Our research group runs grasping experiments and shows them to visitors and on film. We need a translucent robotic hand with a wrist, standing on a bench, and we will build it for our own use.

1. Adult proportions: four fingers and an opposing thumb. The palm is at most 100 mm wide without the thumb, and the fingertips are at most 230 mm from the wrist's pivot.
2. Viewers can see the mechanism work through the fingers.
3. Each digit is commanded separately. Its joints fold through 90°, from open to shut within 1 s. The wrist bends 45° forward and back under power.
4. It holds 0.2 kg, typically a ball of 30 to 50 mm, for ten minutes at any wrist angle. It also holds a card between thumb and index finger.
5. Bolted down, it survives a 20 N knock on any fingertip and a 50 N push on the palm.
6. It fits our bench pattern, four M5 bolts at 80 by 120 mm, and stands no more than 400 mm high. We carry it between rooms, so the whole weighs at most 800 g.
7. It runs from our 6 V supply, limited to 8 A, and takes serial commands from a computer.
8. A switch on the unit stops all motion but leaves the computer link alive. Switching back on must move nothing until the computer says so.
9. Indoor laboratory use, dry, at room temperature.
10. We build 20 a year and change parts between experiments, so a changed part must not wait for tooling. Fingers and motors are replaced with hand tools.
11. Cost matters moderately: a middle-priced research tool, not a showpiece.

# The design

Three loads shape this hand: the 0.2 kg payload, the 20 N knock and the pull of its own tendons. The knock is the hardest. On the middle fingertip it acts 67 mm beyond the knuckle, so the knuckle sees 20 × 67 = 1340 N mm. At the wrist the arm is 195 mm and the moment 3.9 N m.

**Five motors in a palm**

The finger motors could sit in the forearm, but then every tendon crosses the wrist and each wrist movement pulls on the fingers. I put them in the palm. Standard servos are 20 mm wide, and four side by side need 80 mm where the palm has 79.4 inside. Five would also weigh 275 g. Micro servos are 11.6 mm wide and 12.7 g each, so I take those.

Thickness is the tight direction. From the servo's bottom to the head of its spool screw is 31.7 mm. A plain palm 27.5 mm thick cannot hold that, so the back rises in a crown to 37.2 mm. This leaves 1.3 mm behind the servos and 0.8 mm between the screw heads and the front cover.

Each digit gets one tendon of 0.6 mm braided polyethylene, and closing takes in 26 mm of it. On a spool of 5.8 mm working radius that is 26 / 5.8 = 4.48 rad, or 257° of the servo's 270°. At a working pull of 17 N the servo gives 17 × 5.8 = 99 N mm, a third of its 300 N mm stall.

All five servos screw into one frame. Their tendons drag it toward the knuckles with an estimated 190 N at stall. Three lands on its top edge bear directly on the beam under the knuckles, 25 mm² each, so the pressure is 190 / 75 = 2.5 MPa. The frame's screw holes are coarse, 3.1 mm for M2.5, so that it can be pushed up against the beam before it is tightened.

**Fingers that fold together**

With one tendon over two free joints, a finger wraps round an object, but its shape is then unknown to the computer. For experiments I prefer a known path. Two crossed aramid cords on 5 mm radii tie the fingertip's angle to the knuckle's, one to one. The price is that a finger stops where it first touches.

The cords also let one spring open both joints. I put it in the middle joint, where the knock's moment is about half. A second spring in the knuckle would need a 5.8 mm slot in a tongue 7.6 mm wide and take 44% of its sideways bending strength. I estimate 28 MPa in the solid tongue under the knock; slotted, it would be about 50, and the resin bears 45. So the knuckle's tongue stays solid round a brass bush.

The tendon's arm is at least 6 mm at each joint. With a tenth lost to friction, 17 × 0.9 × 12 = 184 N mm, less 19 to 35 for the spring, leaves about 0.15 to 0.165 N m to close the finger.

Ribs 6 mm high stiffen the palm's cover. Under the ring finger a rib of that height would stand 0.9 mm in the way of the closing fingertip and stop it about one degree short. There the rib is 4 mm high, which leaves 0.4 mm, and 12 mm wide instead of 3.6. With 21 mm of cover behind it, its second moment at the middle is 216 mm⁴ against 193 for the higher rib, so the cover bends no further under the palm push.

The thumb could have its own swing axis, but that needs a sixth servo in a palm already full. I fix it in opposition, 38° forward of the palm's plane, on a bracket let into the palm's corner. The index finger then presses a card against the side of the thumb. The hand has no three-finger pinch.

**A wrist that gives way**

With the wrist 45° forward, the payload hangs 104 mm out and asks 0.2 × 9.81 × 0.104 = 0.20 N m. The hand itself, about 0.38 kg at an estimated 66 mm, adds 0.25. A micro servo stalls at 0.30 N m, so the wrist takes a standard servo: 1.3 N m at stall, 0.43 rated.

This servo cannot resist the 3.9 N m knock. I let it turn back until two lugs on the fixed drum meet the ends of their slots, at ±47°. The lugs lie opposite each other at about 19 mm radius, so each takes 3900 / 38 = 103 N and the hinge gets no side load from them.

The servo's horn drives one cheek. The other runs on a 688 ball bearing with a turned aluminium axle, so the servo's output does not carry the hand alone. The bearing's outer ring floats, and only the servo locates the wrist sideways. The hand stands on the wrist by a round-cornered tenon, 40 by 7.5 mm, in a solid sill in the palm's floor.

**Printed clear**

At 20 hands a year, with parts that change, moulds are out. Milled acrylic would be clear, but the crossing cord holes and curved tendon passages would take many set-ups for each piece. I print the fingers, palm, wrist and forearm socket in clear resin. Finger links lie on their backs in the printer, so that a knock bends them along the layers. Cured resin does not melt, so threaded inserts are bonded in; the joints that are pried get bonded nuts.

The servo frame is solid PETG, which takes the servos' thread-forming screws. The stand is PETG too, hollow with a 2.4 mm wall to save weight. Its foot carries the bench's 80 by 120 pattern. The spools are turned from acetal and broached for the servo's spline. The wrist's bearing seat is bored after printing.

**Wires and the stop switch**

The controller sits in a box on the back of the forearm. An eight-wire bundle runs outside the wrist cheek, close to the hinge, to a board in the palm that shares out power and signals. Cable ties behind the walls take the pull. The wrist servo draws up to 2.5 A and the finger servos 1 A each, 7.5 A in all.

The rocker switch cuts only the servo rail, so the serial link stays up. A transistor in series stays off until the computer arms the hand again. Finger servos are fused one by one. A thermistor on the warmest lets the grip go at 60 °C, since the frame softens at 70.

**Putting it together**

The socket goes on the stand, then controller, wrist servo and yoke. The servo frame is filled from behind and laid into the palm, followed by the palm board. Fingers are built as modules, pushed into mortises and held by one screw each from the back. Then each tendon and its two cords are drawn taut and clamped under one screw in the fingertip, reachable from outside. The palm's cover is closed, the hand set on the wrist's tenon, and the box's lid screwed on last. A finger comes off by that clamp and its block's screw. A finger servo takes longer: cover, thumb bracket and board come off before the frame.

**Against the list**

- Size: met. The palm is 88 mm over its cover screws against 100, the reach 205 mm against 230, the height 359 mm with fingers straight against 400. From palm base to middle fingertip the hand measures 178 mm, an adult's length.
- Visible mechanism: met in the clear fingers; the palm is only milky.
- Motion: a motor for each digit and ±45° at the wrist are met. The finger joints are laid out for 90°, and the four fingers reach it when each closes alone and empty, but the thumb meets the palm's ribs several degrees sooner: missed there. Before release the thumb's seat on its bracket must be farther out from the palm; how far has to be worked out, and the grips on ball and card estimated again. Closing is planned at 150°/s, or 0.6 s, to be tested.
- Payload: missed. At full forward bend the wrist needs 0.45 N m against 0.43 rated, and I expect about two minutes there, not ten. The controller sets the wrist upright once its mean current over five minutes passes 0.3 A, so lesser bends may not last ten minutes either. Rather than a heavier servo, the wrist needs, before release, a spring that pushes it toward upright from both sides and takes enough of the load to keep the mean current under 0.3 A. Its strength has to be worked out for the hand full and empty, then tested for ten minutes at both ends and with the servo switched off. The model doesn't have this spring yet, and still has the old thumb seat.
- Grip: I estimate 8 N of hold on a 45 mm ball and 3 N at 55 mm, against 2 N of weight, and 6 N on a card. To be tested. The 30 mm ball has no estimate yet and needs one, as does the finger servos' temperature after ten minutes of grip.
- Knock: to be tested. The highest estimate is 34 MPa at the root of the wrist's tenon, against 45.
- Palm push: to be tested. The cover may touch a spool screw 0.8 mm behind it. How far it bends has to be worked out, and its ribs made wider if that is more than the gap.
- Mass: about 700 g estimated, to be weighed.
- Bench bolts and 6 V supply: met; 5.5 mm holes at 80 by 120 mm for M5, and 7.5 A plus 0.05 for the logic against 8.
- Dry indoor use: met; nothing is sealed.
- Serial commands and stop: the circuit provides for both, but the controller's program has still to be written and tested. Nor is it shown that a bent wrist stays put once the switch cuts its power: up to 0.45 N m may turn the servo back. The wrist's new spring must leave less than the idle gears can hold.
- Service and changes: met, with hand tools and without moulds.
- Cost: not costed. Bought parts, printing and assembly have to be priced for 20 a year before release.

The return spring is the part I trust least for long life: I estimate a margin of only 1.08 against fatigue over millions of full strokes, and a few springs have still to be cycled to check it.

design.py (build123d, millimetres) builds the pieces and their assembly, and ends with product, the parts list, where each made piece names the folder of its shop programs. Its other words: bodies: what moves as one, the first standing still; joins: how the copies of a body hold; joints: a tree, each at 0 in the pose drawn; flexible: thin and springy; stops: copies that meet at the end of a range; couples: gears, screws, belts and cables; springs: their two ends; cables: drawn only; order: each copy with the way it comes from, and how far; show: about six seconds of the product at work; in_place: wound, tied or threaded where it sits; yearly: how many are made in a year; spec: the ratings, loads, sizes and flows of such a product; drives: what moves each axis; tools: tool points with their payload. Part 1 of 3:

FILE: design.py
"""Five-finger tendon hand in translucent resin, with a servo wrist, a forearm socket and a bench stand."""

import math

from build123d import *


# Heights above the bench
DECK_Z, WRIST_Z, PALM_Z = 115, 154, 180.5
FIT, SNUG = 0.15, 0.1  # a side, between printed pieces that are screwed together; under a screw that draws a thin wall in

# Finger joints: z along the link, -y the gripping side, x the pivot
LINK_W, LINK_D, LINK_R, WAIST = 16, 14.8, 3.5, 1.4
LUG_R, SWING_R = 7, 7.7
KNUCKLE_TONGUE, TIP_TONGUE, FORK_HOLE, TONGUE_HOLE = 7.6, 8.8, 4.2, 4.3
THRUST_D, THRUST_H, SIDE_PLAY, ROOT_R, FORK_LEAD = 9, 0.2, 0.2, 0.8, 0.4
POST_D, POST_L, POST_HEAD, POST_HEAD_H = 4, 15, 9, 1.3  # M3 binding post
BUSH = (6, POST_D + 0.05, KNUCKLE_TONGUE + 2 * THRUST_H)  # 4 x 6 x 8, bonded in the knuckle's tongue, where it spreads a side knock
POSE, STROKE = 8, 90
# Two crossed cords tie the tip's turn to the knuckle's, 1 to 1: each runs from a groove in a lug of the knuckle block to a pulley of the same radius on the tip
CORD_D, CORD_R, CORD_GROOVE, CORD_HOLE, CORD_BEND = 0.6, 5, 0.8, 1.3, 2
LUG_GROOVE_X, LUG_GROOVE_Z, TIP_PULLEY_H, TIP_PULLEY_FLARE = 5.6, {-1: -1, 1: -5.6}, 0.7, 0.3  # the flare keeps the cord out of the running gap
CORD_MOUTHS, KNOT_AT, KNOT_ROOM = {-1: (CORD_R, 0), 1: (1.3, -5.2)}, (3, -15.5), 2.4  # by side: -1 opens the knuckle, 1 holds the tip back
KNUCKLE_FORK, TIP_FORK = KNUCKLE_TONGUE + 2 * (THRUST_H + SIDE_PLAY), TIP_TONGUE + 2 * (TIP_PULLEY_H + SIDE_PLAY)
TIP_CORD_X, CORD_TURN_Z = (TIP_TONGUE + TIP_PULLEY_H) / 2, 14.2
# One music wire spring, in the middle joint, opens both joints, so that the knuckle's tongue is solid.
# It gives 19 to 35 N mm against 9 of the finger's weight
SPRING_WIRE, COIL_R, COILS, COIL_GAP, LEG_L, PRELOAD = 0.65, 3.8, 7, 0.03, 11, 105
COIL_L = (COILS + POSE / 360) * (SPRING_WIRE + COIL_GAP)
SPRING_SLOT, CRADLE_R, CRADLE_END, LEG_SLIT = 5.8, 4.5, -2.5, 1.1
TENDON_D, TUNNEL_D, GROOVE_W = 0.6, 1.6, 1.8
LIP_R, LIP_Z, FORK_LIP_Z, PULLEY_R, BELL_ANGLE = 2.5, 10.5, -10.3, 5.7, 50  # the radii that the tendon runs over
LIP_Y = -LINK_D / 2
TUNNEL_BACK = LIP_Y + LIP_R + TUNNEL_D
SEAT_Z, TENON_Z, TENON_W, TENON_Y, BLOCK_SCREW_Z, BLOCK_NUT = -10, -18.2, 14, (-4.4, 5.4), -14.4, 5.5  # knuckle block's tenon
GUIDE = (0, -6.9, SEAT_Z - 0.6)  # where the tendon leaves the knuckle's seat
TIP_R, TIP_DOME, TIP_FULL, TIP_PAD = 8.6, 10, 15, 1  # the pad stands out toward the gripping side
TIP_NECK, SHANK_FULLNESS = 19, (3.6, 3.6, 3.3, 2.7)  # the pad's bulb rises from the shank in a crease, so far from the end
GROOVE_FRONT, GROOVE_BACK, GROOVE_DEPTH = -5.6, 6, 1.5
ANCHOR_D, ANCHOR_Y, ANCHOR_Z, ANCHOR_GRIP = 6.5, 4.6, 16.5, 0.4  # the tendon and both cords are drawn taut, clamped under this screw's head and tied off
SHOULDER = (ANCHOR_Y - CORD_BEND, math.sqrt((SWING_R + CORD_BEND) ** 2 - (ANCHOR_Y - CORD_BEND) ** 2))  # the centre of the round that a cord takes to the clamp
PROXIMAL, LONG_PROXIMAL = 30, 32.5
LITTLE_TIP, FINGER_TIP, MIDDLE_TIP, THUMB_TIP = 36.5, 41.5, 44.5, 35

# Palm: origin in the middle of its base
PALM_W, PALM_FRONT, PALM_BACK, PALM_WALL, PALM_FLOOR, PALM_BEVEL, BEAM_Z = 83, -16, 11.5, 1.8, 3, 1.6, 83
PALM_IN = PALM_W / 2 - PALM_WALL
CROWN_Y, CROWN_W, CROWN_R, CROWN_Z = 21.2, 79, 10, (17, 84)  # over the servos
VENTS, VENT_PITCH, VENT_W, VENT_Z = 7, 8, 2, [(20, 34), (47, 69)]
FINGER_PITCH, KNUCKLE_Y, KNUCKLE_Z, RAKE = 21, -1.3, 101.5, 5
BROW, BROW_GROOVE = [(PALM_FRONT, 85.5), (-8.8, 93.5)], (3, 0.8)  # the slope up to the knuckles, grooved between the fingers
COVER_T, COVER_Z, LEDGE = 1.6, (1.6, 85), (0.9, 1.6)
COVER_SCREW_Y, COVER_SCREW_Z, COVER_TAB = -8, 65.5, (4.8, 7.5)
RIB_SIZES = [(3.6, 6), (12, 4), (3.6, 6), (3.6, 6)]  # width and height; the ring finger's tip closes over the low one
RIBS = [[(-31.5, 82), (-31.5, 39.5), (-20, 27), (-20, 2.5)], [(-10.5, 82), (-10.5, 2.5)],
        [(10.5, 82), (10.5, 53), (4.5, 45.5), (4.5, 2.5)], [(32.5, 66), (32.5, 54), (19, 43), (19, 2.5)]]
HARNESS_AT, HARNESS_HOLE, HARNESS_SLOT = (-35.5, -6.5), 5.8, 4.8  # the harness is laid in through slots
THUMB_AT, THUMB_FORWARD, THUMB_RISE, THUMB_ROLL = (63, -22, 47), 44, 27.5, 22
BRACKET_X, BRACKET_Y, BRACKET_HEAD, BRACKET_ROOT, BRACKET_BEVELS = (-10, 12), (-10.4, 9.4), -21.5, -36, ((6, 7), (2.4, 7))
FOOT_X, FOOT_Z, FOOT_BACK = 24, (20, 40.5, 50), -5.3
PAD_X, PAD_Z, BRACKET_SCREW_X, BRACKET_SCREW_Z, BRACKET_NUT = 27.4, 47.5, 31.8, (24, 37), 3.5
JAMB_X, JAMB_Z = 35.8, (12, 61)  # the wall is thick round the thumb's foot

# Finger drives
MICRO = dict(length=23.6, width=11.6, ears=33, ear_t=2.5, pitch=28.6, across=0, hole=2.2, up=6.8, down=15.2, axis=6,
             collar=11.2, collar_h=4, gear=5.6, spline=4.8, teeth=21, spline_h=3, screw=2, wire=1.1)
EAR_Y, FRAME_T, FRAME_W, FRAME_Z, FRAME_TONGUE_X, FRAME_GRIP = 2.9, 5.5, 69.2, (14.2, 34.2, 82.7), -7.5, 3.2
LAND_W, LAND_LEAD, FRAME_LIFT, FRAME_PLAY = 5, 0.5, 0.5, 0.6  # the frame is pushed up until its lands bear on the knuckles' beam, and screwed there through coarse holes
FRAME_Y, FRAME_WINDOW, FRAME_WINDOW_AT = EAR_Y - MICRO["ear_t"], (10, 10), (10.3, 74.5)
OUTER_SERVO, INNER_SERVO, THUMB_SERVO = (24.4, 60.2), (10.3, 45.2), (4.7, 24.5)
FRAME_POSTS, POST_BOSS, BOARD_BOSS = [(-27.5, 40.5), (23, 40.5), (0, 74.5)], 6.6, 5.4
SPOOL_D, SPOOL_CORE, SPOOL_T, SPOOL_GROOVE, SPOOL_BORE, SPOOL_WEB, SPOOL_HOLE = 12.8, 11, 3.8, 1.5, 4.35, 1.1, 2.2
SPOOL_EYE, SPOOL_EYE_R, SPOOL_R = 1.2, 5.1, (SPOOL_CORE + TENDON_D) / 2
WELL_D, WELL_WALL, WELL_GATE = SPOOL_D + 0.5, 1.2, 2  # the gap round a spool's rims is under half a tendon
SPLINE_ROOT, SPLINE_PLAY, EAR_PILOT, BEAM_GUIDE_Y = 0.9, 0.03, 1.7, -8
TENDON_STROKE = 26  # closes both joints: 257 of the servo's 270 degrees
THERMISTOR, THERMISTOR_AT, THERMISTOR_WIRE, THERMISTOR_PITCH = (0.5, 3.6, 7), (8.5, 58), 0.7, 1.8  # on the middle finger's servo, facing the index's
SPOOL_TURN = math.degrees(TENDON_STROKE / SPOOL_R) / STROKE  # degrees of spool for one of knuckle

# Wrist: origin on its axis
STANDARD = dict(length=40.4, width=20, ears=54.5, ear_t=2.5, pitch=49.5, across=10, hole=4.4, up=10, down=26.7, axis=10.1,
                collar=13, collar_h=1.6, gear=10, spline=5.9, teeth=25, spline_h=3.8, screw=3, wire=1.3)
WRIST_RANGE = 47  # to its stops; it is driven to 45
STOP_R, STOP_ANGLE, STOP_X, STOP_PLAY = 16, 20, (-20, -8), 0.4  # two lugs on the drum
DRUM_R, DRUM_WALL, DRUM_X, CHEEK_R, WRIST_GAP = 22.5, 2, (-16.5, 27), 25, 0.5
CHEEK_X, CAP_T, IDLER_X, IDLER_SEAM = -28, 3, 32, 23
CAP_SCREW_R, CAP_SCREW_ANGLE, CAP_ROOM_R = 18.5, 47, 22
PLATFORM_W, PLATFORM_Z, PLATFORM_BEVEL, IDLER_SCREW = 31, (17.5, PALM_Z - WRIST_Z), (0.8, 2.5), (12, 23.2)
WRIST_TENON, WRIST_TENON_Y, WRIST_TENON_H, WRIST_SCREW_X, WRIST_SCREW_Z, WRIST_NUT = 40, (0, 7.5), 11.5, 12, 7.2, 3.7
WRIST_TENON_R, SILL_Y, SILL_H = 3, -2.3, 13.2  # the sill in the palm's floor takes the tenon
EAR_X, SERVO_ROOM_X, BAR_T, LEAD_NOTCH = -6, 21.1, 9, (5, 2.6)
HORN_D, HORN_T, HORN_HUB, HORN_H, HORN_CIRCLE, HORN_WEB = 20, 3, 9, 4.5, 14, 3  # 25-tooth disc horn
BEARING_BORE, BEARING_D, BEARING_W, BEARING_SPLIT = 8, 16, 5, 10.6  # 688
SEAT_D, SEAT_FLOAT, JOURNAL_D = BEARING_D + 0.01, 0.4, BEARING_BORE + 0.006  # H7 and k5: the servo locates the wrist and the outer ring floats
AXLE_HEAD, AXLE_HEAD_H, EYELET = 10.2, 2, (4.3, 3.1, 2.4)
FOOT = DECK_Z - WRIST_Z
# Rows of (z, half width at the sides, half width at the front corners, their y, front y, back y)
BLOCK_ROWS = [(FOOT, 32.5, 29.6, -16.8, -22, 20), (FOOT + 11, 32, 29.2, -16.3, -21, 19.5), (FOOT + 27, 31, 28, -16.2, -18, 17.5)]
BLOCK_FLAT, BLOCK_WALL, BAND_W, BAND_H, BAND_DEPTH = (-7, 9), 1.9, 48, 10.5, 1
STRAP_Y, STRAP_L, STRAP_X, STRAP_SCREW = (-6.5, 8.5), 15.5, 30, (1.5, -8)

# Forearm socket: origin in the middle of its deck
CUFF_ROWS = [(0, 30, 29, -16.8, -22), (-28, 33, 31.8, -21, -27), (-54, 34.5, 33.2, -23.3, -29.8), (-80, 35.7, 34.2, -24.8, -31.8), (-DECK_Z - 5, 37.5, 35.7, -27, -34.5)]
CUFF_WALL, DECK_T = 2, 2.5
CUFF_EDGE = [(-34, -37), (-27.2, -33.5), (-23.3, -28), (-18, -25.6), (-8, -27), (3.5, -32.5), (13, -43), (17.5, -58), (19, -82)]
BOX_Y, BOX_LEAN, BOX_W, BOX_D, BOX_Z, BOX_WALL, BOX_FLOOR, LID_T = 22.5, 3, 51, 29.5, (-80, 23), 1.5, 3, 2
SKIRT_T, SKIRT_Y, SKIRT_Z, LID_SCREW, LID_TOP_SCREW = 1.5, 8.5, (-24, -39), (13, -51), (-8, 18)
HARNESS_ENTRY, ENTRY_D, ENTRY_SLOT_Z, TETHER_ENTRY = (7.6, 8.2), 7.5, 9.4, (18.5, 3)
GROMMET_HOLE, GROMMET_BORE, GROMMET_D, GROMMET_FLANGE = 8, 5, 12, 1.8
SWITCH_AT, SWITCH_CUT, SWITCH_DEPTH, SWITCH_TABS, SWITCH_TAB_L = (16, 14.2), (19.2, 13), 12.5, (0, 7), 7.5
LEAD_AT, LEAD_HOLE, LEAD_ARCH, PILOT_X = (16.7, 4.5), (10, 5.5), 6.5, (5, 19)  # the wrist servo's lead runs over the deck, straight into the box
SADDLE_X, SADDLE_Y, SADDLE_Z = 23.5, (-8, 10), -17
USB_HOLE = (-7, 12), (6.5, 19)  # for a right-angled Mini-B plug
STAND_TOP, STAND_WALL = DECK_Z - 12, 2.4
STAND_SCREW_X, STAND_SCREW_Z, STAND_RIB, SPLINT_END = 18, (-8, -86), (10, 7.5), -92  # above the board and below the box
PLATE_SIZE, PLATE_Y, PLATE_T, PLATE_R, PLATE_HOLES, PLATE_HOLE_D = (104, 148), -7, 6, 24, (80, 120), 5.5

# Boards: x, y in the board's plane, parts toward the back of the hand
BOARD_T, BOARD_R, PIN_PITCH, PIN_HOLE, SWITCH_HOLE = 1.6, 1.5, 2.54, 1, 1.5
PALM_BOARD, PALM_BOARD_AT, PALM_BOARD_HOLE, PALM_BOARD_HOLES = (32, 29), (-22.5, -12.4, 19), 2.2, [(12.5, 11.3), (-12.8, -11.3)]
PALM_HEADERS = [(4.5 - 3.8 * k, 5) for k in (0, 1, 2, 3, 4, -1)]  # five servos and the thermistor
PALM_PADS = [(12.8, 6.5 - PIN_PITCH * k) for k in (0, 1, 3, 4, 5, 6, 7, 2)]  # plus, minus, five signals and the thermistor
CONTROLLER, CONTROLLER_Z, CONTROLLER_HOLE, STANDOFF = (42, 64), -44, 2.7, 2.5
CONTROLLER_HOLES = [(17.5, 28.5), (17.5, -28.5), (-17.5, -28.5)]
SOCKET_AT, SOCKET_PITCH, SOCKET_PEG = (-4.1, 23), 3, (2.35, 4.32)  # Micro-Fit 3.0, 2 x 4 poles
TERMINAL_AT, TERMINAL_PITCH, TERMINAL_HOLE = (13, 18.5), 3.5, 1.2
WRIST_HEADER_AT, SWITCH_PADS = (-16.6, -21.8), [(15.9, 6.6), (-18.2, 9.6)]
HEADER_BAR, HEADER_PIN, HEADER_PIN_L, PLUG_L, CONTACT_GRIP = 2.54, 0.64, 6, 14, 0.04
HARNESS_WIRE, HARNESS_LAY, TETHER_D = 1.3, 28, 4.2

PAN_HEADS = {2: (4, 1.6), 2.5: (5, 2.1), 3: (5.6, 2.4)}  # ISO 7045
NUTS = {2.5: (5, 2), 3: (5.5, 2.4)}  # ISO 4032
INSERT_L, GLUE_GAP, LEAD_IN = 4, 0.2, 0.3  # cured resin does not melt, so it takes grooved inserts, bonded in with epoxy
BASE = (Align.CENTER, Align.CENTER, Align.MIN)
CUT, KEEP = Mode.SUBTRACT, Mode.INTERSECT
UP, FRONT, BACK, LEFT, RIGHT = (0, 0, 1), (0, -1, 0), (0, 1, 0), (-1, 0, 0), (1, 0, 0)


# ---------------------------------------------------------------- places
def along(point, way, across=None):
    """A place whose z axis points that way."""
    return Plane(point, x_dir=across, z_dir=way).location


def on_x(x):
    return along((x, 0, 0), (1, 0, 0))


def spot(place, *point):
    return (place * Pos(*point)).position


def heading(place, *way):
    return spot(place, *way) - place.position


def thumb_frame():
    a, e = math.radians(THUMB_FORWARD), math.radians(THUMB_RISE)
    return along(THUMB_AT, (math.cos(e) * math.cos(a), -math.cos(e) * math.sin(a), math.sin(e)), (math.sin(e) * math.cos(a), -math.sin(e) * math.sin(a), -math.cos(e))) * Rot(0, 0, -THUMB_ROLL)


WRIST, PALM, DECK = Pos(0, 0, WRIST_Z), Pos(0, 0, PALM_Z), Pos(0, 0, DECK_Z)
BOX = Location((0, BOX_Y, 0), (BOX_LEAN, 0, 0))
THUMB = thumb_frame()
KNUCKLES = [Location(((k - 1.5) * FINGER_PITCH, KNUCKLE_Y, KNUCKLE_Z), (RAKE, 0, 0)) for k in range(4)]
MICRO_SEATS = [along((side * x, EAR_Y, z), (0, -1, 0), (0, 0, -1)) for side, (x, z) in ((-1, OUTER_SERVO), (-1, INNER_SERVO), (1, INNER_SERVO), (1, OUTER_SERVO))]
MICRO_SEATS.append(along((THUMB_SERVO[0], EAR_Y, THUMB_SERVO[1]), (0, -1, 0), (-1, 0, 0)))
SPOOL_Z = MICRO["up"] + MICRO["collar_h"] + MICRO["spline_h"] + SPOOL_WEB - SPOOL_T
TENDON_Y = EAR_Y - SPOOL_Z - SPOOL_T / 2
WRIST_SERVO = along((EAR_X, 0, 0), (-1, 0, 0), (0, 0, 1))
HORN_Z = STANDARD["up"] + STANDARD["collar_h"] + WRIST_GAP
HORN_X = EAR_X - HORN_Z - HORN_H
BEARING_X = DRUM_X[1] + WRIST_GAP - BEARING_W
PALM_PCB = along(PALM_BOARD_AT, (0, 1, 0), (-1, 0, 0))
CONTROLLER_PCB = BOX * along((0, BOX_FLOOR + STANDOFF, CONTROLLER_Z), (0, 1, 0), (-1, 0, 0))
SWITCH = BOX * along((BOX_W / 2, *SWITCH_AT), (1, 0, 0), (0, 1, 0))
GUIDES = [Vector(at.position.X, BEAM_GUIDE_Y, BEAM_Z) for at in KNUCKLES] + [Vector(FOOT_X, TENDON_Y, 30)]  # where each tendon leaves the palm's room
WINDS = [1, -1, 1, -1, -1]  # which way each spool turns to take its tendon in


def leaving(k):
    """The angle on its spool at which a tendon leaves for its guide."""
    seen = (MICRO_SEATS[k].inverse() * Pos(GUIDES[k])).position
    return math.degrees(math.atan2(seen.Y, seen.X) + WINDS[k] * math.acos(SPOOL_R / math.hypot(seen.X, seen.Y)))


def ear_holes(servo):
    middle = servo["axis"] - servo["length"] / 2
    return [(middle + end * servo["pitch"] / 2, y) for end in (-1, 1) for y in sorted({-servo["across"] / 2, servo["across"] / 2})]


# Each seat is the face that a screw goes into; its z axis points to the screw's head.
BLOCK_SEAT = along((0, TENON_Y[1], BLOCK_SCREW_Z), BACK, RIGHT)
ANCHOR_SEAT = along((0, ANCHOR_Y, ANCHOR_Z), BACK)
BRACKET_SEATS = [along((BRACKET_SCREW_X, FOOT_BACK, z), BACK, RIGHT) for z in BRACKET_SCREW_Z]
FRAME_SEATS = [along((x, FRAME_Y, z), (0, -1, 0)) for x, z in FRAME_POSTS]
MICRO_EAR_SEATS = [seat * along((x, y, MICRO["ear_t"]), (0, 0, -1)) for seat in MICRO_SEATS for x, y in ear_holes(MICRO)]
PALM_BOARD_SEATS = [PALM_PCB * along((x, y, BOARD_T), (0, 0, -1)) for x, y in PALM_BOARD_HOLES]
COVER_SEATS = [along((side * (PALM_IN - SNUG), COVER_SCREW_Y, COVER_SCREW_Z), (side, 0, 0)) for side in (-1, 1)]
TENON_SEATS = [along((side * WRIST_SCREW_X, WRIST_TENON_Y[1], PLATFORM_Z[1] + WRIST_SCREW_Z), BACK, RIGHT) for side in (-1, 1)]
CAP_SEATS = [Rot(CAP_SCREW_ANGLE + turn, 0, 0) * along((CHEEK_X, CAP_SCREW_R, 0), (-1, 0, 0)) for turn in (0, 180)]
IDLER_SEATS = [along((IDLER_SEAM, side * IDLER_SCREW[0], IDLER_SCREW[1]), (1, 0, 0)) for side in (-1, 1)]
AXLE_SEAT = on_x(BEARING_X + BEARING_W + AXLE_HEAD_H)
HORN_SEATS = [Rot(90 * k, 0, 0) * along((HORN_X, HORN_CIRCLE / 2, 0), (-1, 0, 0)) for k in range(4)]
EAR_SEATS = [WRIST_SERVO * Pos(x, y, 0) for x, y in ear_holes(STANDARD)]  # the lower two first
STRAP_SEATS = [along((side * (STRAP_X - SNUG), *STRAP_SCREW), (side, 0, 0)) for side in (-1, 1)]
STAND_SEATS = [BOX * along((side * STAND_SCREW_X, 0, STAND_SCREW_Z[row]), (0, 1, 0)) for side, row in ((-1, 0), (-1, 1), (1, 1))]
CONTROLLER_SEATS = [CONTROLLER_PCB * Pos(x, y, 0) for x, y in CONTROLLER_HOLES]
SKIRT_SEATS = [BOX * along((side * BOX_W / 2, *LID_SCREW), (side, 0, 0)) for side in (-1, 1)]
LID_SEAT = BOX * along((LID_TOP_SCREW[0], BOX_D, LID_TOP_SCREW[1]), (0, 1, 0))
GRIP, CAP_GRIP, TENON_GRIP, IDLER_GRIP, SIDE_GRIP = 3.6, 1.8, 3.4, 3.8, 6  # under each screw's head
AXLE_GRIP = IDLER_X - AXLE_SEAT.position.X


# ---------------------------------------------------------------- features
def slab(x, y, z, at=Pos(), mode=Mode.ADD):
    with Locations(at * Pos(sum(x) / 2, sum(y) / 2, sum(z) / 2)):
        Box(abs(x[1] - x[0]), abs(y[1] - y[0]), abs(z[1] - z[0]), mode=mode)


def both(size):
    return (-size / 2, size / 2)


def rod(at, d, start, end, mode=Mode.ADD):
    with Locations(at * Pos(0, 0, min(start, end))):
        Cylinder(d / 2, abs(end - start), align=BASE, mode=mode)


def mouth(at, d, lead=LEAD_IN):
    """The lead-in of a hole that runs toward -z."""
    with Locations(at * Pos(0, 0, -lead)):
        Cone(d / 2, d / 2 + lead + 0.1, lead + 0.1, align=BASE, mode=CUT)


def tunnel(a, b):
    """A tendon's way from a to b, with a bell at each end."""
    length, turn = (b - a).length, math.radians(BELL_ANGLE)
    bore, rim, depth = TUNNEL_D / 2, TUNNEL_D / 2 + LIP_R * (1 - math.cos(turn)), LIP_R * math.sin(turn)
    with BuildSketch(Plane(along(a, b - a) * Plane.XZ.location), mode=Mode.PRIVATE) as profile:
        with BuildLine():
            Polyline((rim, length), (rim, length + 2), (0, length + 2), (0, -2), (rim, -2), (rim, 0))
            RadiusArc((rim, 0), (bore, depth), LIP_R)
            Line((bore, depth), (bore, length - depth))
            RadiusArc((bore, length - depth), (rim, length), LIP_R)
        make_face()
    revolve(profile.sketch, axis=Axis(a, b - a), mode=CUT)


def nut_pocket(seat, thread, depth, length, aside=0):
    """For a nut that bears so deep under the seat; it goes in from beyond, or from aside."""
    flats = NUTS[thread][0] + 0.2
    with BuildSketch(Plane(seat).offset(-depth), mode=Mode.PRIVATE) as pocket:
        RegularPolygon(flats / 2, 6, major_radius=False)
        if aside:
            Rectangle(aside, flats, align=(Align.MAX, Align.CENTER))
    extrude(pocket.sketch, amount=-length, mode=CUT)
    rod(seat, thread + 0.4, -depth - length - 1.5, 0.1, CUT)
    mouth(seat, thread + 0.4)


def nut_slot(seat, thread, depth, aside):
    """The nut slides in from aside until it stops on the screw's axis, and is bonded there; the wall beyond takes the push of the screw."""
    nut_pocket(seat, thread, depth, NUTS[thread][1] + 0.3, aside)


def insert_hole(seat, thread, depth=INSERT_L + 2, gap=GLUE_GAP):
    rod(seat, thread + 1 + gap, -INSERT_L, 0.1, CUT)
    rod(seat, thread + 0.2, -depth, 0, CUT)
    mouth(seat, thread + 1 + gap, 0.2)


def screw_hole(seat, thread, grip, head_room=0, play=0.4):
    rod(seat, thread + play, -0.1, grip + 0.1, CUT)
    if head_room:
        rod(seat, PAN_HEADS[thread][0] + play, grip, grip + head_room, CUT)


def serration(servo, play=0.0):
    """The corners of a servo's spline."""
    tip, step = servo["spline"] / 2, math.pi / servo["teeth"]
    radii = [tip * (SPLINE_ROOT if k % 2 else 1) + play / 2 for k in range(2 * servo["teeth"])]
    return [(radius * math.cos(k * step), radius * math.sin(k * step)) for k, radius in enumerate(radii)]


def spline(servo, start, length, play=0.0, mode=Mode.ADD):
    with BuildSketch(Plane.XY.offset(start), mode=Mode.PRIVATE) as teeth:
        Polygon(*serration(servo, play), align=None)
    extrude(teeth.sketch, amount=length, mode=mode)


# ---------------------------------------------------------------- fingers
def leg_slit(at, way):
    """Takes a spring's leg, which bears on its back wall."""
    back = COIL_R + SPRING_WIRE / 2
    with BuildSketch(Plane(at * Plane.YZ.location), mode=Mode.PRIVATE) as slit:
        end, lead = way * (LEG_L + 0.5), [(back + 0.8, -SWING_R + 0.1), (back, -SWING_R - 1.2)] if way < 0 else []
        Polygon((back, end), (back - LEG_SLIT, end), (back - LEG_SLIT, 0), (back, 0), *lead, align=None)
    extrude(slit.sketch, amount=SPRING_SLOT / 2, both=True, mode=CUT)


def fork(at, width):
    """Two lugs round a pivot, on a link that comes from -z."""
    with BuildSketch(Plane(at * Plane.YZ.location)) as waste:
        Rectangle(30, 15, align=(Align.CENTER, Align.MIN))
        Polygon((-15, 0), (-15, -SWING_R), (-LINK_D / 2 - 0.2, -SWING_R), (-LUG_R, 0), (LUG_R, 0), (LINK_D / 2 + 0.2, -SWING_R), (15, -SWING_R), (15, 0), (15, 1), (-15, 1), align=None)
        Circle(LUG_R, mode=CUT)
    extrude(waste.sketch, amount=LINK_W, both=True, mode=CUT)
    with BuildSketch(Plane(at * Pos(0, 0, -SWING_R) * Plane.XZ.location)) as slot:
        RectangleRounded(width, 30, ROOT_R, align=(Align.CENTER, Align.MIN))
    extrude(slot.sketch, amount=15, both=True, mode=CUT)
    with BuildSketch(Plane(at)) as lead_in:
        foot, rim = width / 2 - 0.1, width / 2 + FORK_LEAD + 0.1
        Polygon((-foot, LUG_R - FORK_LEAD - 0.1), (foot, LUG_R - FORK_LEAD - 0.1), (rim, LUG_R + 0.1), (-rim, LUG_R + 0.1), align=None)
    revolve(lead_in.sketch, axis=Axis(at.position, heading(at, 1, 0, 0)), revolution_arc=180, mode=CUT)
    rod(at * on_x(0), FORK_HOLE, -LINK_W, LINK_W, CUT)
    for side in (-1, 1):
        face = at * along((side * POST_L / 2, 0, 0), (side, 0, 0))
        rod(face, POST_HEAD + 0.3, 0, 3, CUT)
        mouth(face, FORK_HOLE)


def tongue(width, hole, boss_foot, boss_top, boss_h):
    """The blade that turns in a fork, at the origin, with a boss on each side; its heel stops it at straight."""
    heel = SWING_R - 0.02
    with BuildSketch(Plane.YZ) as waste:
        with Locations((0, SWING_R)):
            Rectangle(30, 25, align=(Align.CENTER, Align.MAX))
        Circle(LUG_R, mode=CUT)
        Polygon((-LUG_R, 0), (0, 0), (2, -6.5), (3, -heel), (15, -heel), (15, SWING_R), (-LUG_R, SWING_R), align=None, mode=CUT)
    extrude(waste.sketch, amount=LINK_W, both=True, mode=CUT)
    with BuildSketch(Plane.YZ) as notch:
        Circle(SWING_R)
        Polygon((-15, -15), (15, -15), (15, 4), (0, 4), (0, SWING_R), (-15, SWING_R), align=None)
    for side in (-1, 1):
        extrude(Pos(side * width / 2, 0, 0) * notch.sketch, amount=LINK_W, dir=(side, 0, 0), mode=CUT)
        face = along((side * width / 2, 0, 0), (side, 0, 0))
        with Locations(face):
            Cone(boss_foot, boss_top, boss_h, align=BASE)
        mouth(face * Pos(0, 0, boss_h), hole)
        slab(both(ROOT_R), both(30), both(ROOT_R), Location((side * width / 2, 0, -heel), (0, 45, 0)), CUT)  # clear of the fork's root
    rod(on_x(0), hole, -LINK_W, LINK_W, CUT)


def cord_span(length, side):
    """Where a cord leaves the knuckle's groove and meets the tip's pulley, in the link between them."""
    lean = math.asin(2 * CORD_R / length)
    y, z = -side * CORD_R * math.cos(lean), CORD_R * math.sin(lean)
    return Vector(side * LUG_GROOVE_X, y, z), Vector(side * TIP_CORD_X, -y, length - z)


def cord_hole(a, b):
    rod(along(a, b - a), CORD_HOLE, 0, (b - a).length, CUT)


def make_knuckle_block():
    with BuildPart() as block:
        with BuildSketch(Plane.XY.offset(SEAT_Z)):
            RectangleRounded(LINK_W, LINK_D - 1.6, LINK_R - 1)
            with Locations((0, 0.8)):
                RectangleRounded(LINK_W, LINK_D - 1.6, LINK_R - 1)
        extrude(amount=LUG_R + 1 - SEAT_Z)
        slab(both(TENON_W), TENON_Y, (TENON_Z, SEAT_Z))
        chamfer(block.faces().sort_by(Axis.Z)[0].edges(), 0.5)
        fork(Pos(), KNUCKLE_FORK)
        slab(both(GROOVE_W), (-LINK_D, -PULLEY_R), (SEAT_Z - 1, 0), mode=CUT)  # the tendon passes clear
        for side in (-1, 1):  # each cord is knotted in the tenon's foot and comes up into the groove of its lug
            x = side * LUG_GROOVE_X
            knot, top = Vector(x, *KNOT_AT), Vector(x, *CORD_MOUTHS[side])
            down = (knot - top).normalized()
            with BuildSketch(Plane.YZ.offset(x)) as groove:
                if side > 0:  # round the front and under the pin, over a round edge
                    low, edge = top + down * 2 * CORD_BEND, top.Y - CORD_HOLE / 2 + 0.15
                    Polygon((top.Y + 0.3, 0), (-CORD_BEND, LINK_D), (-LINK_D, LINK_D), (-LINK_D, LUG_GROOVE_Z[side]), (edge, LUG_GROOVE_Z[side]), (low.Y - 0.4, low.Z),
                            (low.Y + 0.3, low.Z), (top.Y + 0.3, top.Z), align=None)
                    fillet(groove.vertices().sort_by_distance((edge, LUG_GROOVE_Z[side], 0))[0], CORD_BEND)
                else:  # over the top
                    with Locations((0, LUG_GROOVE_Z[side])):
                        Rectangle(2 * LINK_D, LINK_D, align=(Align.CENTER, Align.MIN))
                Circle(CORD_R - CORD_D / 2, mode=CUT)
            extrude(amount=CORD_GROOVE / 2, both=True, mode=CUT)
            cord_hole(knot + down, top - down * 0.3)
            slab((-side * KNOT_ROOM / 2, side * KNOT_ROOM), both(KNOT_ROOM), (TENON_Z - KNOT_AT[1] - 1, 0), Pos(knot), CUT)
        nut_slot(BLOCK_SEAT, 2.5, BLOCK_NUT, TENON_W / 2 + 1)
    return block.part


def proximal_link(length):
    with BuildPart() as link:
        with BuildSketch(Plane.XY.offset(-SWING_R - 1)):
            RectangleRounded(LINK_W, LINK_D, LINK_R)
        extrude(amount=length + 2 * SWING_R + 1)
        with BuildSketch(Plane.YZ):  # the waist on its back
            with BuildLine():
                ends = [(LINK_D / 2 + 0.1, z) for z in (5, length - SWING_R - 1)]
                ThreePointArc(ends[0], (LINK_D / 2 - WAIST, (ends[0][1] + ends[1][1]) / 2), ends[1])
                Line(*ends)
            make_face()
        extrude(amount=LINK_W, both=True, mode=CUT)
        tongue(KNUCKLE_TONGUE, BUSH[0] + GLUE_GAP, THRUST_D / 2 + 0.5, THRUST_D / 2, THRUST_H)
        fork(Pos(0, 0, length), TIP_FORK)
        leg_slit(Pos(0, 0, length), -1)
        for side in (-1, 1):
            cord_hole(*cord_span(length, side))
        with BuildSketch(Plane.YZ):  # the tendon's way, over the tongue and behind a bridge with a round lip at each end
            Polygon((-15, -15), (TUNNEL_BACK, -15), (TUNNEL_BACK, length), (-15, length), align=None)
            Circle(PULLEY_R, mode=CUT)
            with Locations((LIP_Y, (LIP_Z + length + FORK_LIP_Z) / 2)):
                SlotCenterToCenter(length + FORK_LIP_Z - LIP_Z, 2 * LIP_R, rotation=90, mode=CUT)
        extrude(amount=GROOVE_W / 2, both=True, mode=CUT)
    return link.part


def make_proximal_link():
    return proximal_link(PROXIMAL)


def make_long_proximal_link():
    return proximal_link(LONG_PROXIMAL)


def oval(z, y, half_x, half_y, fullness):
    """A section of a fingertip: an ellipse at fullness 2."""
    turns = [math.radians(45 + 15 * k) for k in range(24)]
    reach = [(abs(math.cos(t)) ** fullness + abs(math.sin(t)) ** fullness) ** (-1 / fullness) for t in turns]
    points = [Vector(half_x * r * math.cos(t), y + half_y * r * math.sin(t), z) for t, r in zip(turns, reach)]
    return Face(Wire([Edge.make_spline(points, periodic=True, parameters=list(range(25)))]))


def tip_link(length):
    root, neck, crown = -SWING_R - 1, length - TIP_NECK, length - TIP_DOME
    shank = [oval(root + (neck - root) * k / 3, 0, LINK_W / 2, LINK_D / 2, fullness) for k, fullness in enumerate(SHANK_FULLNESS)]
    bulb = [shank[-1]]
    for k in (1, 2, 3):
        s = math.sin(k * math.pi / 8)
        bulb.append(oval(neck + (crown - neck) * k / 4, -TIP_PAD * s, LINK_W / 2 + (TIP_R - LINK_W / 2) * s, LINK_D / 2 + (TIP_R - LINK_D / 2) * s, 2 + (SHANK_FULLNESS[-1] - 2) * (1 - s)))
    for angle in (0, 16, 33, 50, 68, 85):
        r = TIP_R * math.cos(math.radians(angle))
        bulb.append(oval(crown + TIP_DOME * math.sin(math.radians(angle)), -TIP_PAD, r, r, 2))
    with BuildPart() as link:
        loft(shank)
        loft(bulb)
        floor = CORD_R - CORD_D / 2
        tongue(TIP_TONGUE, TONGUE_HOLE, floor - TIP_PULLEY_FLARE / 2, floor + TIP_PULLEY_FLARE / 2, TIP_PULLEY_H)
        with BuildSketch(Plane.YZ):  # the cradle centres the spring, and the heel keeps it wound until the link is in its fork
            Circle(CRADLE_R)
            Polygon((-15, -15), (CRADLE_R, -15), (CRADLE_R, 0), (-CRADLE_R, 0), (-CRADLE_R, CRADLE_END), (-15, CRADLE_END), align=None)
        extrude(amount=SPRING_SLOT / 2, both=True, mode=CUT)
        leg_slit(Pos(), 1)
        with BuildSketch(Plane.XZ.offset(-ANCHOR_Y)):  # the cords' grooves, up its back to the clamp
            with Locations((0, CORD_TURN_Z + CORD_HOLE)):
                RectangleRounded(TIP_FORK, 30, LIP_R + 0.5, align=(Align.CENTER, Align.MAX))
            with Locations((0, CORD_TURN_Z)):
                RectangleRounded(TIP_TONGUE, 30, LIP_R, align=(Align.CENTER, Align.MAX), mode=CUT)
            with Locations((0, CRADLE_R - 1)):
                Rectangle(30, 30, align=(Align.CENTER, Align.MAX), mode=CUT)
        extrude(amount=-TIP_R, mode=CUT)
        with BuildSketch(Plane.YZ.offset(-TIP_FORK / 2)):  # the cord that comes over the pulley turns round the shoulder
            Polygon(SHOULDER, tuple(v * (SWING_R - 0.5) / (SWING_R + CORD_BEND) for v in SHOULDER), (ANCHOR_Y + 1, CRADLE_R), (ANCHOR_Y + 1, SHOULDER[1]), align=None)
            with Locations(SHOULDER):
                Circle(CORD_BEND, mode=CUT)
        extrude(amount=(TIP_FORK - TIP_TONGUE) / 2, mode=CUT)
        full = length - TIP_FULL
        with BuildSketch(Plane.YZ):  # the tendon's way, over the tongue and behind a round lip
            Polygon((-15, -15), (TUNNEL_BACK, -15), (TUNNEL_BACK, LIP_Z), (GROOVE_FRONT, full), (GROOVE_FRONT - TUNNEL_D, full), (LIP_Y + LIP_R, LIP_Z),
                    (LIP_Y, LIP_Z - LIP_R), (-15, LIP_Z - LIP_R), align=None)
            Circle(PULLEY_R, mode=CUT)
            with Locations((LIP_Y, LIP_Z)):
                Circle(LIP_R, mode=CUT)
        extrude(amount=GROOVE_W / 2, both=True, mode=CUT)
        with BuildSketch(Plane.YZ):  # its groove over the tip and down the back
            Polygon((-15, full), (0, full), (0, ANCHOR_Z), (15, ANCHOR_Z), (15, length + 1), (-15, length + 1), align=None)
            with Locations(((GROOVE_FRONT + GROOVE_BACK) / 2, full)):
                Ellipse((GROOVE_BACK - GROOVE_FRONT) / 2, TIP_FULL - GROOVE_DEPTH, mode=CUT)
            Polygon((0, 0), (GROOVE_BACK, 0), (GROOVE_BACK, full), (0, full), align=None, mode=CUT)
            Polygon((ANCHOR_Y, ANCHOR_Z), (15, ANCHOR_Z), (15, ANCHOR_Z + 8), (GROOVE_BACK + 0.2, ANCHOR_Z + 8), (ANCHOR_Y, ANCHOR_Z + 3), align=None)
        extrude(amount=GROOVE_W / 2, both=True, mode=CUT)
        rod(ANCHOR_SEAT, ANCHOR_D + 0.7, 0, TIP_R, CUT)
        insert_hole(ANCHOR_SEAT, 2.5)
    return link.part


def make_little_tip():
    return tip_link(LITTLE_TIP)


def make_finger_tip():
    return tip_link(FINGER_TIP)


def make_middle_tip():
    return tip_link(MIDDLE_TIP)


def make_thumb_tip():
    return tip_link(THUMB_TIP)


def make_return_spring():
    """Its legs lie along the backs of both links, so that closing the joint winds it tighter."""
    with BuildPart() as spring:
        with BuildLine() as path:
            coil = add(Plane.YZ.offset(-COIL_L / 2) * Edge.make_helix(SPRING_WIRE + COIL_GAP, COIL_L, COIL_R)).edges()[0]
            Line(coil @ 0 - Vector(0, 0, LEG_L), coil @ 0)
            Line(coil @ 1, coil @ 1 + heading(Rot(POSE, 0, 0), 0, 0, LEG_L))
        with BuildSketch(Plane(coil @ 0 - Vector(0, 0, LEG_L))):
            Circle(SPRING_WIRE / 2)
        sweep(path=path.wire(), is_frenet=True)
    return spring.part


# ---------------------------------------------------------------- palm
def mortise(at, back):
    """The seat of a knuckle block, with its screw from the back."""
    slab(both(TENON_W + 2 * FIT), (TENON_Y[0] - FIT, TENON_Y[1]), (TENON_Z - 1.5, SEAT_Z + 1), at, CUT)
    screw_hole(at * BLOCK_SEAT, 2.5, GRIP, back)


def wrist_tenon(low, high, play=0.0, mode=Mode.ADD):
    """Round at its corners; its back face takes no play, as the screws draw it against the sill."""
    front, back = WRIST_TENON_Y
    with BuildSketch(Plane.XY.offset(low), mode=Mode.PRIVATE) as section:
        with Locations((0, back)):
            RectangleRounded(WRIST_TENON + 2 * play, back - front + play, WRIST_TENON_R, align=(Align.CENTER, Align.MAX))
    extrude(section.sketch, amount=high - low, mode=mode)


def crown(inset):
    """The rise on the back of the palm."""
    top, low, high = CROWN_Y - inset, *CROWN_Z
    with BuildPart(mode=Mode.PRIVATE) as rise:
        with BuildSketch():
            RectangleRounded(CROWN_W - 2 * inset, 2 * top, CROWN_R - inset)
        extrude(amount=KNUCKLE_Z)
        with BuildSketch(Plane.YZ):
            with BuildLine():
                Polyline((7, 1.7 * inset), (0, 1.7 * inset), (0, high + 9), (12, high + 9))
                ThreePointArc((12, high + 9), (top - 2, high + 5.5), (top + 0.05, high))
                Line((top + 0.05, high), (top + 0.05, low + inset / 2))
                ThreePointArc((top + 0.05, low + inset / 2), (15.5 - inset * 0.7, 7.2 + inset * 0.8), (7, 1.7 * inset))
            make_face()
        extrude(amount=PALM_W, both=True, mode=KEEP)
        if inset:
            slab(both(PALM_W), both(60), (BEAM_Z, 120), mode=CUT)
    return rise.part


def make_palm():
    rise, room = crown(0), crown(PALM_WALL)
    with BuildPart() as palm:
        with BuildSketch(Plane.YZ):  # the side, with an ear before and behind the knuckle's pin
            with BuildLine():
                Polyline((PALM_BACK, 64), (PALM_BACK, 5), (7, 0), (PALM_FRONT, 0), *BROW, (-8.8, 100.5), (4.5, 102.3), (8.5, 102.3))
                ThreePointArc((8.5, 102.3), (11.8, 100.9), (13, 97.6))
                Polyline((13, 97.6), (13, 92), (16, 90.5), (16, 80))
                Spline((16, 80), (PALM_BACK, 64), tangents=((0, -1), (-0.2, -1)))
            make_face()
        extrude(amount=PALM_W / 2, both=True)
        fillet(palm.edges().filter_by(Axis.Z).group_by(Axis.Y)[0], 0.9)
        add(rise)
        with BuildSketch(Plane.XZ):  # the lower corners
            Polygon((PALM_W / 2 - PALM_BEVEL - 1, -1), (PALM_W / 2 + 1, -1), (PALM_W / 2 + 1, PALM_BEVEL + 1), align=None)
            mirror(about=Plane.YZ)
        extrude(amount=30, both=True, mode=CUT)
        foot, head = (Vector(0, *point) for point in BROW)
        for k in (-1, 0, 1):
            slab(both(BROW_GROOVE[0]), both(2 * BROW_GROOVE[1]), (0.6, 10), Pos(k * FINGER_PITCH, 0, 0) * along(foot, head - foot, RIGHT), CUT)
        middle = Pos(-KNUCKLES[0].position.X, 0, 0) * KNUCKLES[0]
        slab(both(2 * PALM_IN), both(60), (SEAT_Z, 20), middle, CUT)  # the knuckles' seat
        with BuildSketch(Plane(middle * Plane.YZ.location)):
            with Locations((0, 10)):
                SlotCenterToCenter(20, POST_HEAD + 1, rotation=90)
        extrude(amount=PALM_W, both=True, mode=CUT)
        with BuildSketch(Plane.YZ):  # the room inside
            inner = PALM_BACK - PALM_WALL
            Polygon((-20, PALM_FLOOR), (7.2, PALM_FLOOR), (inner, 6), (inner, BEAM_Z), (-20, BEAM_Z), align=None)
        extrude(amount=PALM_IN, both=True, mode=CUT)
        add(room, mode=CUT)
        slab(both(2 * PALM_IN), (-20, PALM_FRONT + COVER_T), COVER_Z, mode=CUT)  # the cover's rebate
        for side in (-1, 1):
            slab((side * (PALM_IN - LEDGE[0]), side * (PALM_IN + 0.5)), (PALM_FRONT + COVER_T, PALM_FRONT + COVER_T + LEDGE[1]), (PALM_FLOOR - 0.5, COVER_SCREW_Z - COVER_TAB[1] / 2 - 1))
        with BuildSketch(Plane.XZ.offset(-CROWN_Y - 1)):  # vents behind the servos
            for low, high in VENT_Z:
                with Locations((0, (low + high) / 2)), GridLocations(VENT_PITCH, 0, VENTS, 1):
                    SlotOverall(high - low, VENT_W, rotation=90)
        extrude(amount=PALM_WALL + 2, mode=CUT)

        # the sill for the wrist's tenon is solid back to the crown's wall and runs into the thumb's pad
        slab((-PAD_X, PALM_IN), (SILL_Y, PALM_BACK - PALM_WALL), (PALM_FLOOR, SILL_H))
        add(Solid.make_box(2 * PAD_X, CROWN_Y, SILL_H, Plane((-PAD_X, 0, 0))) & room)

        # posts and pad for the servo frame, the board and the thumb
        bosses = [(seat, POST_BOSS) for seat in FRAME_SEATS] + [(seat, BOARD_BOSS) for seat in PALM_BOARD_SEATS]
        with BuildPart(mode=Mode.PRIVATE) as posts:
            for seat, d in bosses:
                rod(seat, d, -32, 0)
            slab((PAD_X, PALM_IN + 0.5), (FOOT_BACK, PALM_BACK - PALM_WALL), (6, PAD_Z))
            slab((PAD_X, PALM_IN + 0.5), (FOOT_BACK, 7), (PALM_FLOOR - 0.5, PAD_Z))
            slab(both(PALM_W), (PALM_BACK - 1, 60), (0, BEAM_Z), mode=CUT)
            for seat, d in bosses:  # on up to the crown's wall
                add(Solid.make_cylinder(d / 2, 32, Plane(seat * Rot(180, 0, 0))) & room)
            add(Solid.make_box(PALM_IN - PAD_X, CROWN_Y, PAD_Z, Plane((PAD_X, 0, 0))) & room)
        add(posts.part)
        slab((JAMB_X, PALM_IN + 0.5), (PALM_FRONT + COVER_T, PALM_BACK - 1), JAMB_Z)
        with BuildSketch(Plane.XZ.offset(-FOOT_BACK)):  # the thumb's foot is let into the corner
            Polygon(*thumb_foot(0.25), align=None)
        extrude(amount=20, mode=CUT)
        wrist_tenon(-1, WRIST_TENON_H + 0.3, FIT, CUT)
        for seat in TENON_SEATS:
            screw_hole(Pos(0, 0, -PLATFORM_Z[1]) * seat, 3, TENON_GRIP, 12)
        for seat in FRAME_SEATS:
            insert_hole(seat, 2.5)
        for seat in PALM_BOARD_SEATS:
            insert_hole(seat, 2)
        for seat in BRACKET_SEATS:
            screw_hole(seat, 2.5, GRIP, 25)

        for knuckle, guide in zip(KNUCKLES, GUIDES):
            mortise(knuckle, 15)
            tunnel(spot(knuckle, *GUIDE), guide)
        for seat in COVER_SEATS:
            screw_hole(seat, 3, PALM_WALL + 0.1)
        rod(Pos(*HARNESS_AT, 0), HARNESS_HOLE, -1, PALM_FLOOR + 1, CUT)
        slab(both(HARNESS_SLOT), (-20, 0), (-1, PALM_FLOOR + 1), Pos(*HARNESS_AT, 0), CUT)
    return palm.part


def thumb_foot(play):
    """The outline, seen from the front, of the bracket where it passes the cover."""
    side = PALM_W / 2 + 0.4
    return [(FOOT_X - play, FOOT_Z[0] - play), (side, FOOT_Z[0] - play), (side, FOOT_Z[2] + play), (FOOT_X - play, FOOT_Z[1] + play)]


def make_palm_cover():
    with BuildPart(mode=Mode.PRIVATE) as ribs:
        for path, (width, height) in zip(RIBS, RIB_SIZES):
            with BuildPart(mode=Mode.PRIVATE) as rib:
                with BuildSketch(Plane.XZ.offset(-PALM_FRONT - 0.5)):
                    lean = [math.atan2(b[0] - a[0], a[1] - b[1]) for a, b in zip(path, path[1:])]
                    half = [(width / 2, width / 2 * math.tan((a + b) / 2)) for a, b in zip([0] + lean, lean + [0])]
                    Polygon(*[(x - dx, z - dz) for (x, z), (dx, dz) in zip(path, half)], *[(x + dx, z + dz) for (x, z), (dx, dz) in zip(path, half)][::-1], align=None)
                extrude(amount=height + 1, taper=7)
                top, bottom = path[0][1], path[-1][1]
                with BuildSketch(Plane.YZ):  # each rib arches from end to end
                    with BuildLine():
                        ThreePointArc((PALM_FRONT + 0.2, top), (PALM_FRONT - height, (top + bottom) / 2), (PALM_FRONT + 0.2, bottom))
                        Polyline((PALM_FRONT + 0.2, bottom), (0, bottom), (0, top), (PALM_FRONT + 0.2, top))
                    make_face()
                extrude(amount=PALM_W, both=True, mode=KEEP)
            add(rib.part)
    with BuildPart() as cover:
        slab(both(2 * (PALM_IN - FIT)), (PALM_FRONT, PALM_FRONT + COVER_T), (COVER_Z[0] + FIT, COVER_Z[1] - FIT))
        chamfer(cover.faces().sort_by(Axis.Y)[0].edges(), 0.4)
        add(ribs.part)
        slab(both(HARNESS_SLOT - 2 * FIT), (PALM_FRONT - HARNESS_AT[1], -HARNESS_HOLE / 2), (0, PALM_FLOOR), Pos(*HARNESS_AT, 0))  # shuts the harness's slot
        with BuildSketch(Plane.XZ):
            Polygon(*thumb_foot(0.25), align=None)
        extrude(amount=30, mode=CUT)
        for seat in COVER_SEATS:
            x = seat.position.X
            slab((x, x - math.copysign(COVER_TAB[0], x)), (PALM_FRONT + COVER_T, COVER_SCREW_Y + COVER_TAB[1] / 2), (COVER_SCREW_Z - COVER_TAB[1] / 2, COVER_SCREW_Z + COVER_TAB[1] / 2))
            insert_hole(seat, 3)
    return cover.part

def make_thumb_bracket():
    side = Plane(THUMB * Plane.YZ.offset(BRACKET_X[0]).location)
    (top, bottom), (front, back), face = BRACKET_X, BRACKET_Y, PALM_FRONT - 0.4
    neck = [spot(THUMB, x, y, SEAT_Z - 1) for x, y in ((top + BRACKET_BEVELS[0][0], front + 0.4), (LINK_W / 2, front + 0.4), (LINK_W / 2, 0), (top + 0.2, front + BRACKET_BEVELS[0][1] + 0.2))]
    root = [Vector(FOOT_X, y, z) for y, z in ((face - 0.4, FOOT_Z[1]), (face - 0.4, FOOT_Z[0]), (FOOT_BACK, FOOT_Z[0]), (FOOT_BACK, FOOT_Z[1]))]
    with BuildPart() as bracket:
        with BuildSketch(side):  # the arm, with an ear before and behind the pin
            Polygon((front + 2, BRACKET_ROOT), (-2, BRACKET_ROOT), (back, BRACKET_HEAD), (back, -3), (back - 2.5, 0), (-7, 0), (front, SEAT_Z), align=None)
            Circle(POST_HEAD / 2 + 0.5, mode=CUT)
        extrude(amount=bottom - top)
        slab(both(LINK_W + 0.6), both(30), (SEAT_Z, 5), THUMB, CUT)
        slab((top - 1, -LINK_W / 2), (-15, 0), (SEAT_Z, 5), THUMB, CUT)
        with BuildSketch(Plane(THUMB * Plane.YZ.offset(LINK_W / 2 + 0.3).location)):  # the step along the lower rail
            Polygon((front - 1, 2), (front - 1, BRACKET_ROOT), (front + 6, BRACKET_ROOT), (front + 2.4, SEAT_Z), (-7.2, 2), align=None)
        extrude(amount=10, mode=CUT)
        with BuildSketch(Plane(THUMB)):  # its upper front and lower back edges are bevelled
            (a, b), (c, d) = BRACKET_BEVELS
            Polygon((top, front + b), (top - 1, front - 1), (top + a, front), align=None)
            Polygon((bottom, back - d), (bottom + 1, back + 1), (bottom - c, back), align=None)
        extrude(amount=BRACKET_ROOT - 1, both=True, mode=CUT)
        loft([Face(Wire.make_polygon(corners)) for corners in (neck, root)])  # the web across the palm's corner
        slab((0, PALM_W / 2 + 0.3), (face + 0.1, 20), (0, 80), mode=CUT)  # clear of the palm
        with BuildSketch(Plane.XZ.offset(-FOOT_BACK)):
            Polygon(*thumb_foot(0), align=None)
        extrude(amount=FOOT_BACK - face)
        mortise(THUMB, 6)
        tunnel(spot(THUMB, *GUIDE), GUIDES[4])
        for seat in BRACKET_SEATS:
            nut_slot(seat, 2.5, BRACKET_NUT, BRACKET_SCREW_X - FOOT_X + 1)
    return bracket.part


def make_servo_frame():
    """The five servos go in head first from behind, so that no lead passes a window, and a well round each spool keeps its slack tendon on.
    Three lands hand the tendons' pull to the knuckles' beam, between its mortises. In PETG, which takes the servos' thread-forming screws."""
    low, step, top = FRAME_Z
    roof, rim = MICRO["up"] + 0.4, SPOOL_Z + SPOOL_T
    with BuildPart() as frame:
        with BuildSketch(Plane.XZ.offset(-FRAME_Y)) as outline:
            Polygon((-FRAME_W / 2, step), (FRAME_TONGUE_X, step), (FRAME_TONGUE_X, low), (PAD_X - 0.4, low), (PAD_X - 0.4, PAD_Z + 1.6),
                    (FRAME_W / 2, PAD_Z + 1.6), (FRAME_W / 2, top), (-FRAME_W / 2, top), align=None)
            fillet(outline.vertices(), 1.5)
            with Locations(*[(side * FRAME_WINDOW_AT[0], FRAME_WINDOW_AT[1]) for side in (-1, 1)]):
                RectangleRounded(*FRAME_WINDOW, 3, mode=CUT)
        extrude(amount=FRAME_T)
        with BuildSketch(*[Plane.YZ.offset(k * FINGER_PITCH) for k in (-1, 0, 1)]):
            Polygon((FRAME_Y, top), (FRAME_Y - LAND_LEAD, BEAM_Z), (FRAME_Y - FRAME_T, BEAM_Z), (FRAME_Y - FRAME_T, top), align=None)
        extrude(amount=LAND_W / 2, both=True)
        with BuildSketch(Plane.XZ.offset(roof - EAR_Y)):
            with Locations(*[(seat.position.X, seat.position.Z) for seat in MICRO_SEATS]):
                Circle(WELL_D / 2 + WELL_WALL)
        extrude(amount=rim - roof)
        for k, seat in enumerate(MICRO_SEATS):
            slab((MICRO["axis"] - MICRO["length"] - 0.25, MICRO["axis"] + 0.25), both(MICRO["width"] + 0.5), (0, roof), seat, CUT)
            mouth(seat * Pos(0, 0, rim), WELL_D, 0.2)
            rod(seat, WELL_D, roof - 0.2, rim + 1, CUT)
            slab((-MICRO["collar"] / 2 - MICRO["gear"] * 0.75, 0), both(MICRO["gear"] + 0.6), (roof - 0.2, SPOOL_Z), seat, CUT)  # clear of the servo's gear cover
            slab((SPOOL_R + 0.5 - WELL_GATE, SPOOL_R + 0.5), (0, -WINDS[k] * WELL_D * 0.7), (SPOOL_Z + 1, rim + 1), seat * Rot(0, 0, leaving(k)), CUT)  # the tendon's gate
        for seat in MICRO_EAR_SEATS:
            rod(seat, EAR_PILOT, -FRAME_T - 0.5, 1, CUT)
        for seat in FRAME_SEATS:
            screw_hole(seat, 2.5, FRAME_GRIP, FRAME_T, FRAME_PLAY)
    return frame.part


def make_spool():
    """Broached for the servo's 21-tooth spline and held by its screw; the tendon is knotted in the eye."""
    flange = (SPOOL_T - SPOOL_GROOVE) / 2
    with BuildPart() as spool:
        with BuildSketch(Plane.XZ):
            Polygon((SPOOL_BORE / 2 + LEAD_IN, 0), (SPOOL_D / 2, 0), (SPOOL_D / 2, flange), (SPOOL_CORE / 2, flange), (SPOOL_CORE / 2, SPOOL_T - flange),
                    (SPOOL_D / 2, SPOOL_T - flange), (SPOOL_D / 2, SPOOL_T), (SPOOL_HOLE / 2, SPOOL_T), (SPOOL_HOLE / 2, SPOOL_T - SPOOL_WEB),
                    (SPOOL_BORE / 2, SPOOL_T - SPOOL_WEB), (SPOOL_BORE / 2, LEAD_IN), align=None)
        revolve(axis=Axis.Z)
        spline(MICRO, 0, SPOOL_T - SPOOL_WEB, SPLINE_PLAY, CUT)
        rod(Pos(SPOOL_EYE_R, 0, 0), SPOOL_EYE, 0, SPOOL_T, CUT)
    return spool.part


# ---------------------------------------------------------------- wrist
def block_section(z, side, corner, corner_y, front, back, inset=0.0):
    side, corner, corner_y, front, back = side - inset, corner - inset * 0.8, corner_y + inset * 0.8, front + inset, back - inset
    with BuildSketch(Plane.XY.offset(z), mode=Mode.PRIVATE) as section:
        with BuildLine():
            ThreePointArc((-corner, corner_y), (0, front), (corner, corner_y))
            Polyline((corner, corner_y), (side, BLOCK_FLAT[0]), (side, BLOCK_FLAT[1]), (side - 6.5, back), (6.5 - side, back), (-side, BLOCK_FLAT[1]), (-side, BLOCK_FLAT[0]), (-corner, corner_y))
        make_face()
    return section.sketch


def block_body(inset=0.0):
    with BuildPart(mode=Mode.PRIVATE) as body:
        loft([block_section(*row, inset) for row in BLOCK_ROWS])
    return body.part


def wrist_block():
    """The lower wrist in one, with saddles for the cheeks, a sunk band and a strap down each side."""
    body, core = block_body(), block_body(BAND_DEPTH)
    with BuildPart(mode=Mode.PRIVATE) as block:
        add(body)
        slab(both(BAND_W), (-30, -10), (FOOT - 1, FOOT + BAND_H), mode=CUT)
        add(core & Solid.make_box(BAND_W, 20, BAND_H, Plane((-BAND_W / 2, -30, FOOT))))
        rod(on_x(0), 2 * (CHEEK_R + WRIST_GAP), -40, DRUM_X[0], CUT)
        rod(on_x(0), 2 * (CHEEK_R + WRIST_GAP), DRUM_X[1], 40, CUT)
        for side, seat in zip((-1, 1), STRAP_SEATS):
            with BuildSketch(Plane.YZ.offset(side * STRAP_X)) as strap:
                Polygon((STRAP_Y[0], FOOT - STRAP_L), (STRAP_Y[1], FOOT - STRAP_L), (STRAP_Y[1], FOOT), (STRAP_Y[0], FOOT), align=None)
                fillet(strap.vertices().group_by(Axis.Y)[0], 2)
            extrude(amount=BLOCK_ROWS[0][1] - STRAP_X, dir=(side, 0, 0))
            screw_hole(Pos(0, 0, FOOT) * seat, 3, 3)
    return block.part


def stop_sectors(inner, outer, angle, start, end, mode):
    """Two opposite sectors, before and behind the axis, so that the stops take a pure couple."""
    for turn in (0, 180):
        with BuildSketch(Plane(Rot(turn - angle / 2, 0, 0)), mode=Mode.PRIVATE) as section:
            Polygon((start, inner), (end, inner), (end, outer), (start, outer), align=None)
        revolve(section.sketch, axis=Axis.X, revolution_arc=angle, mode=mode)
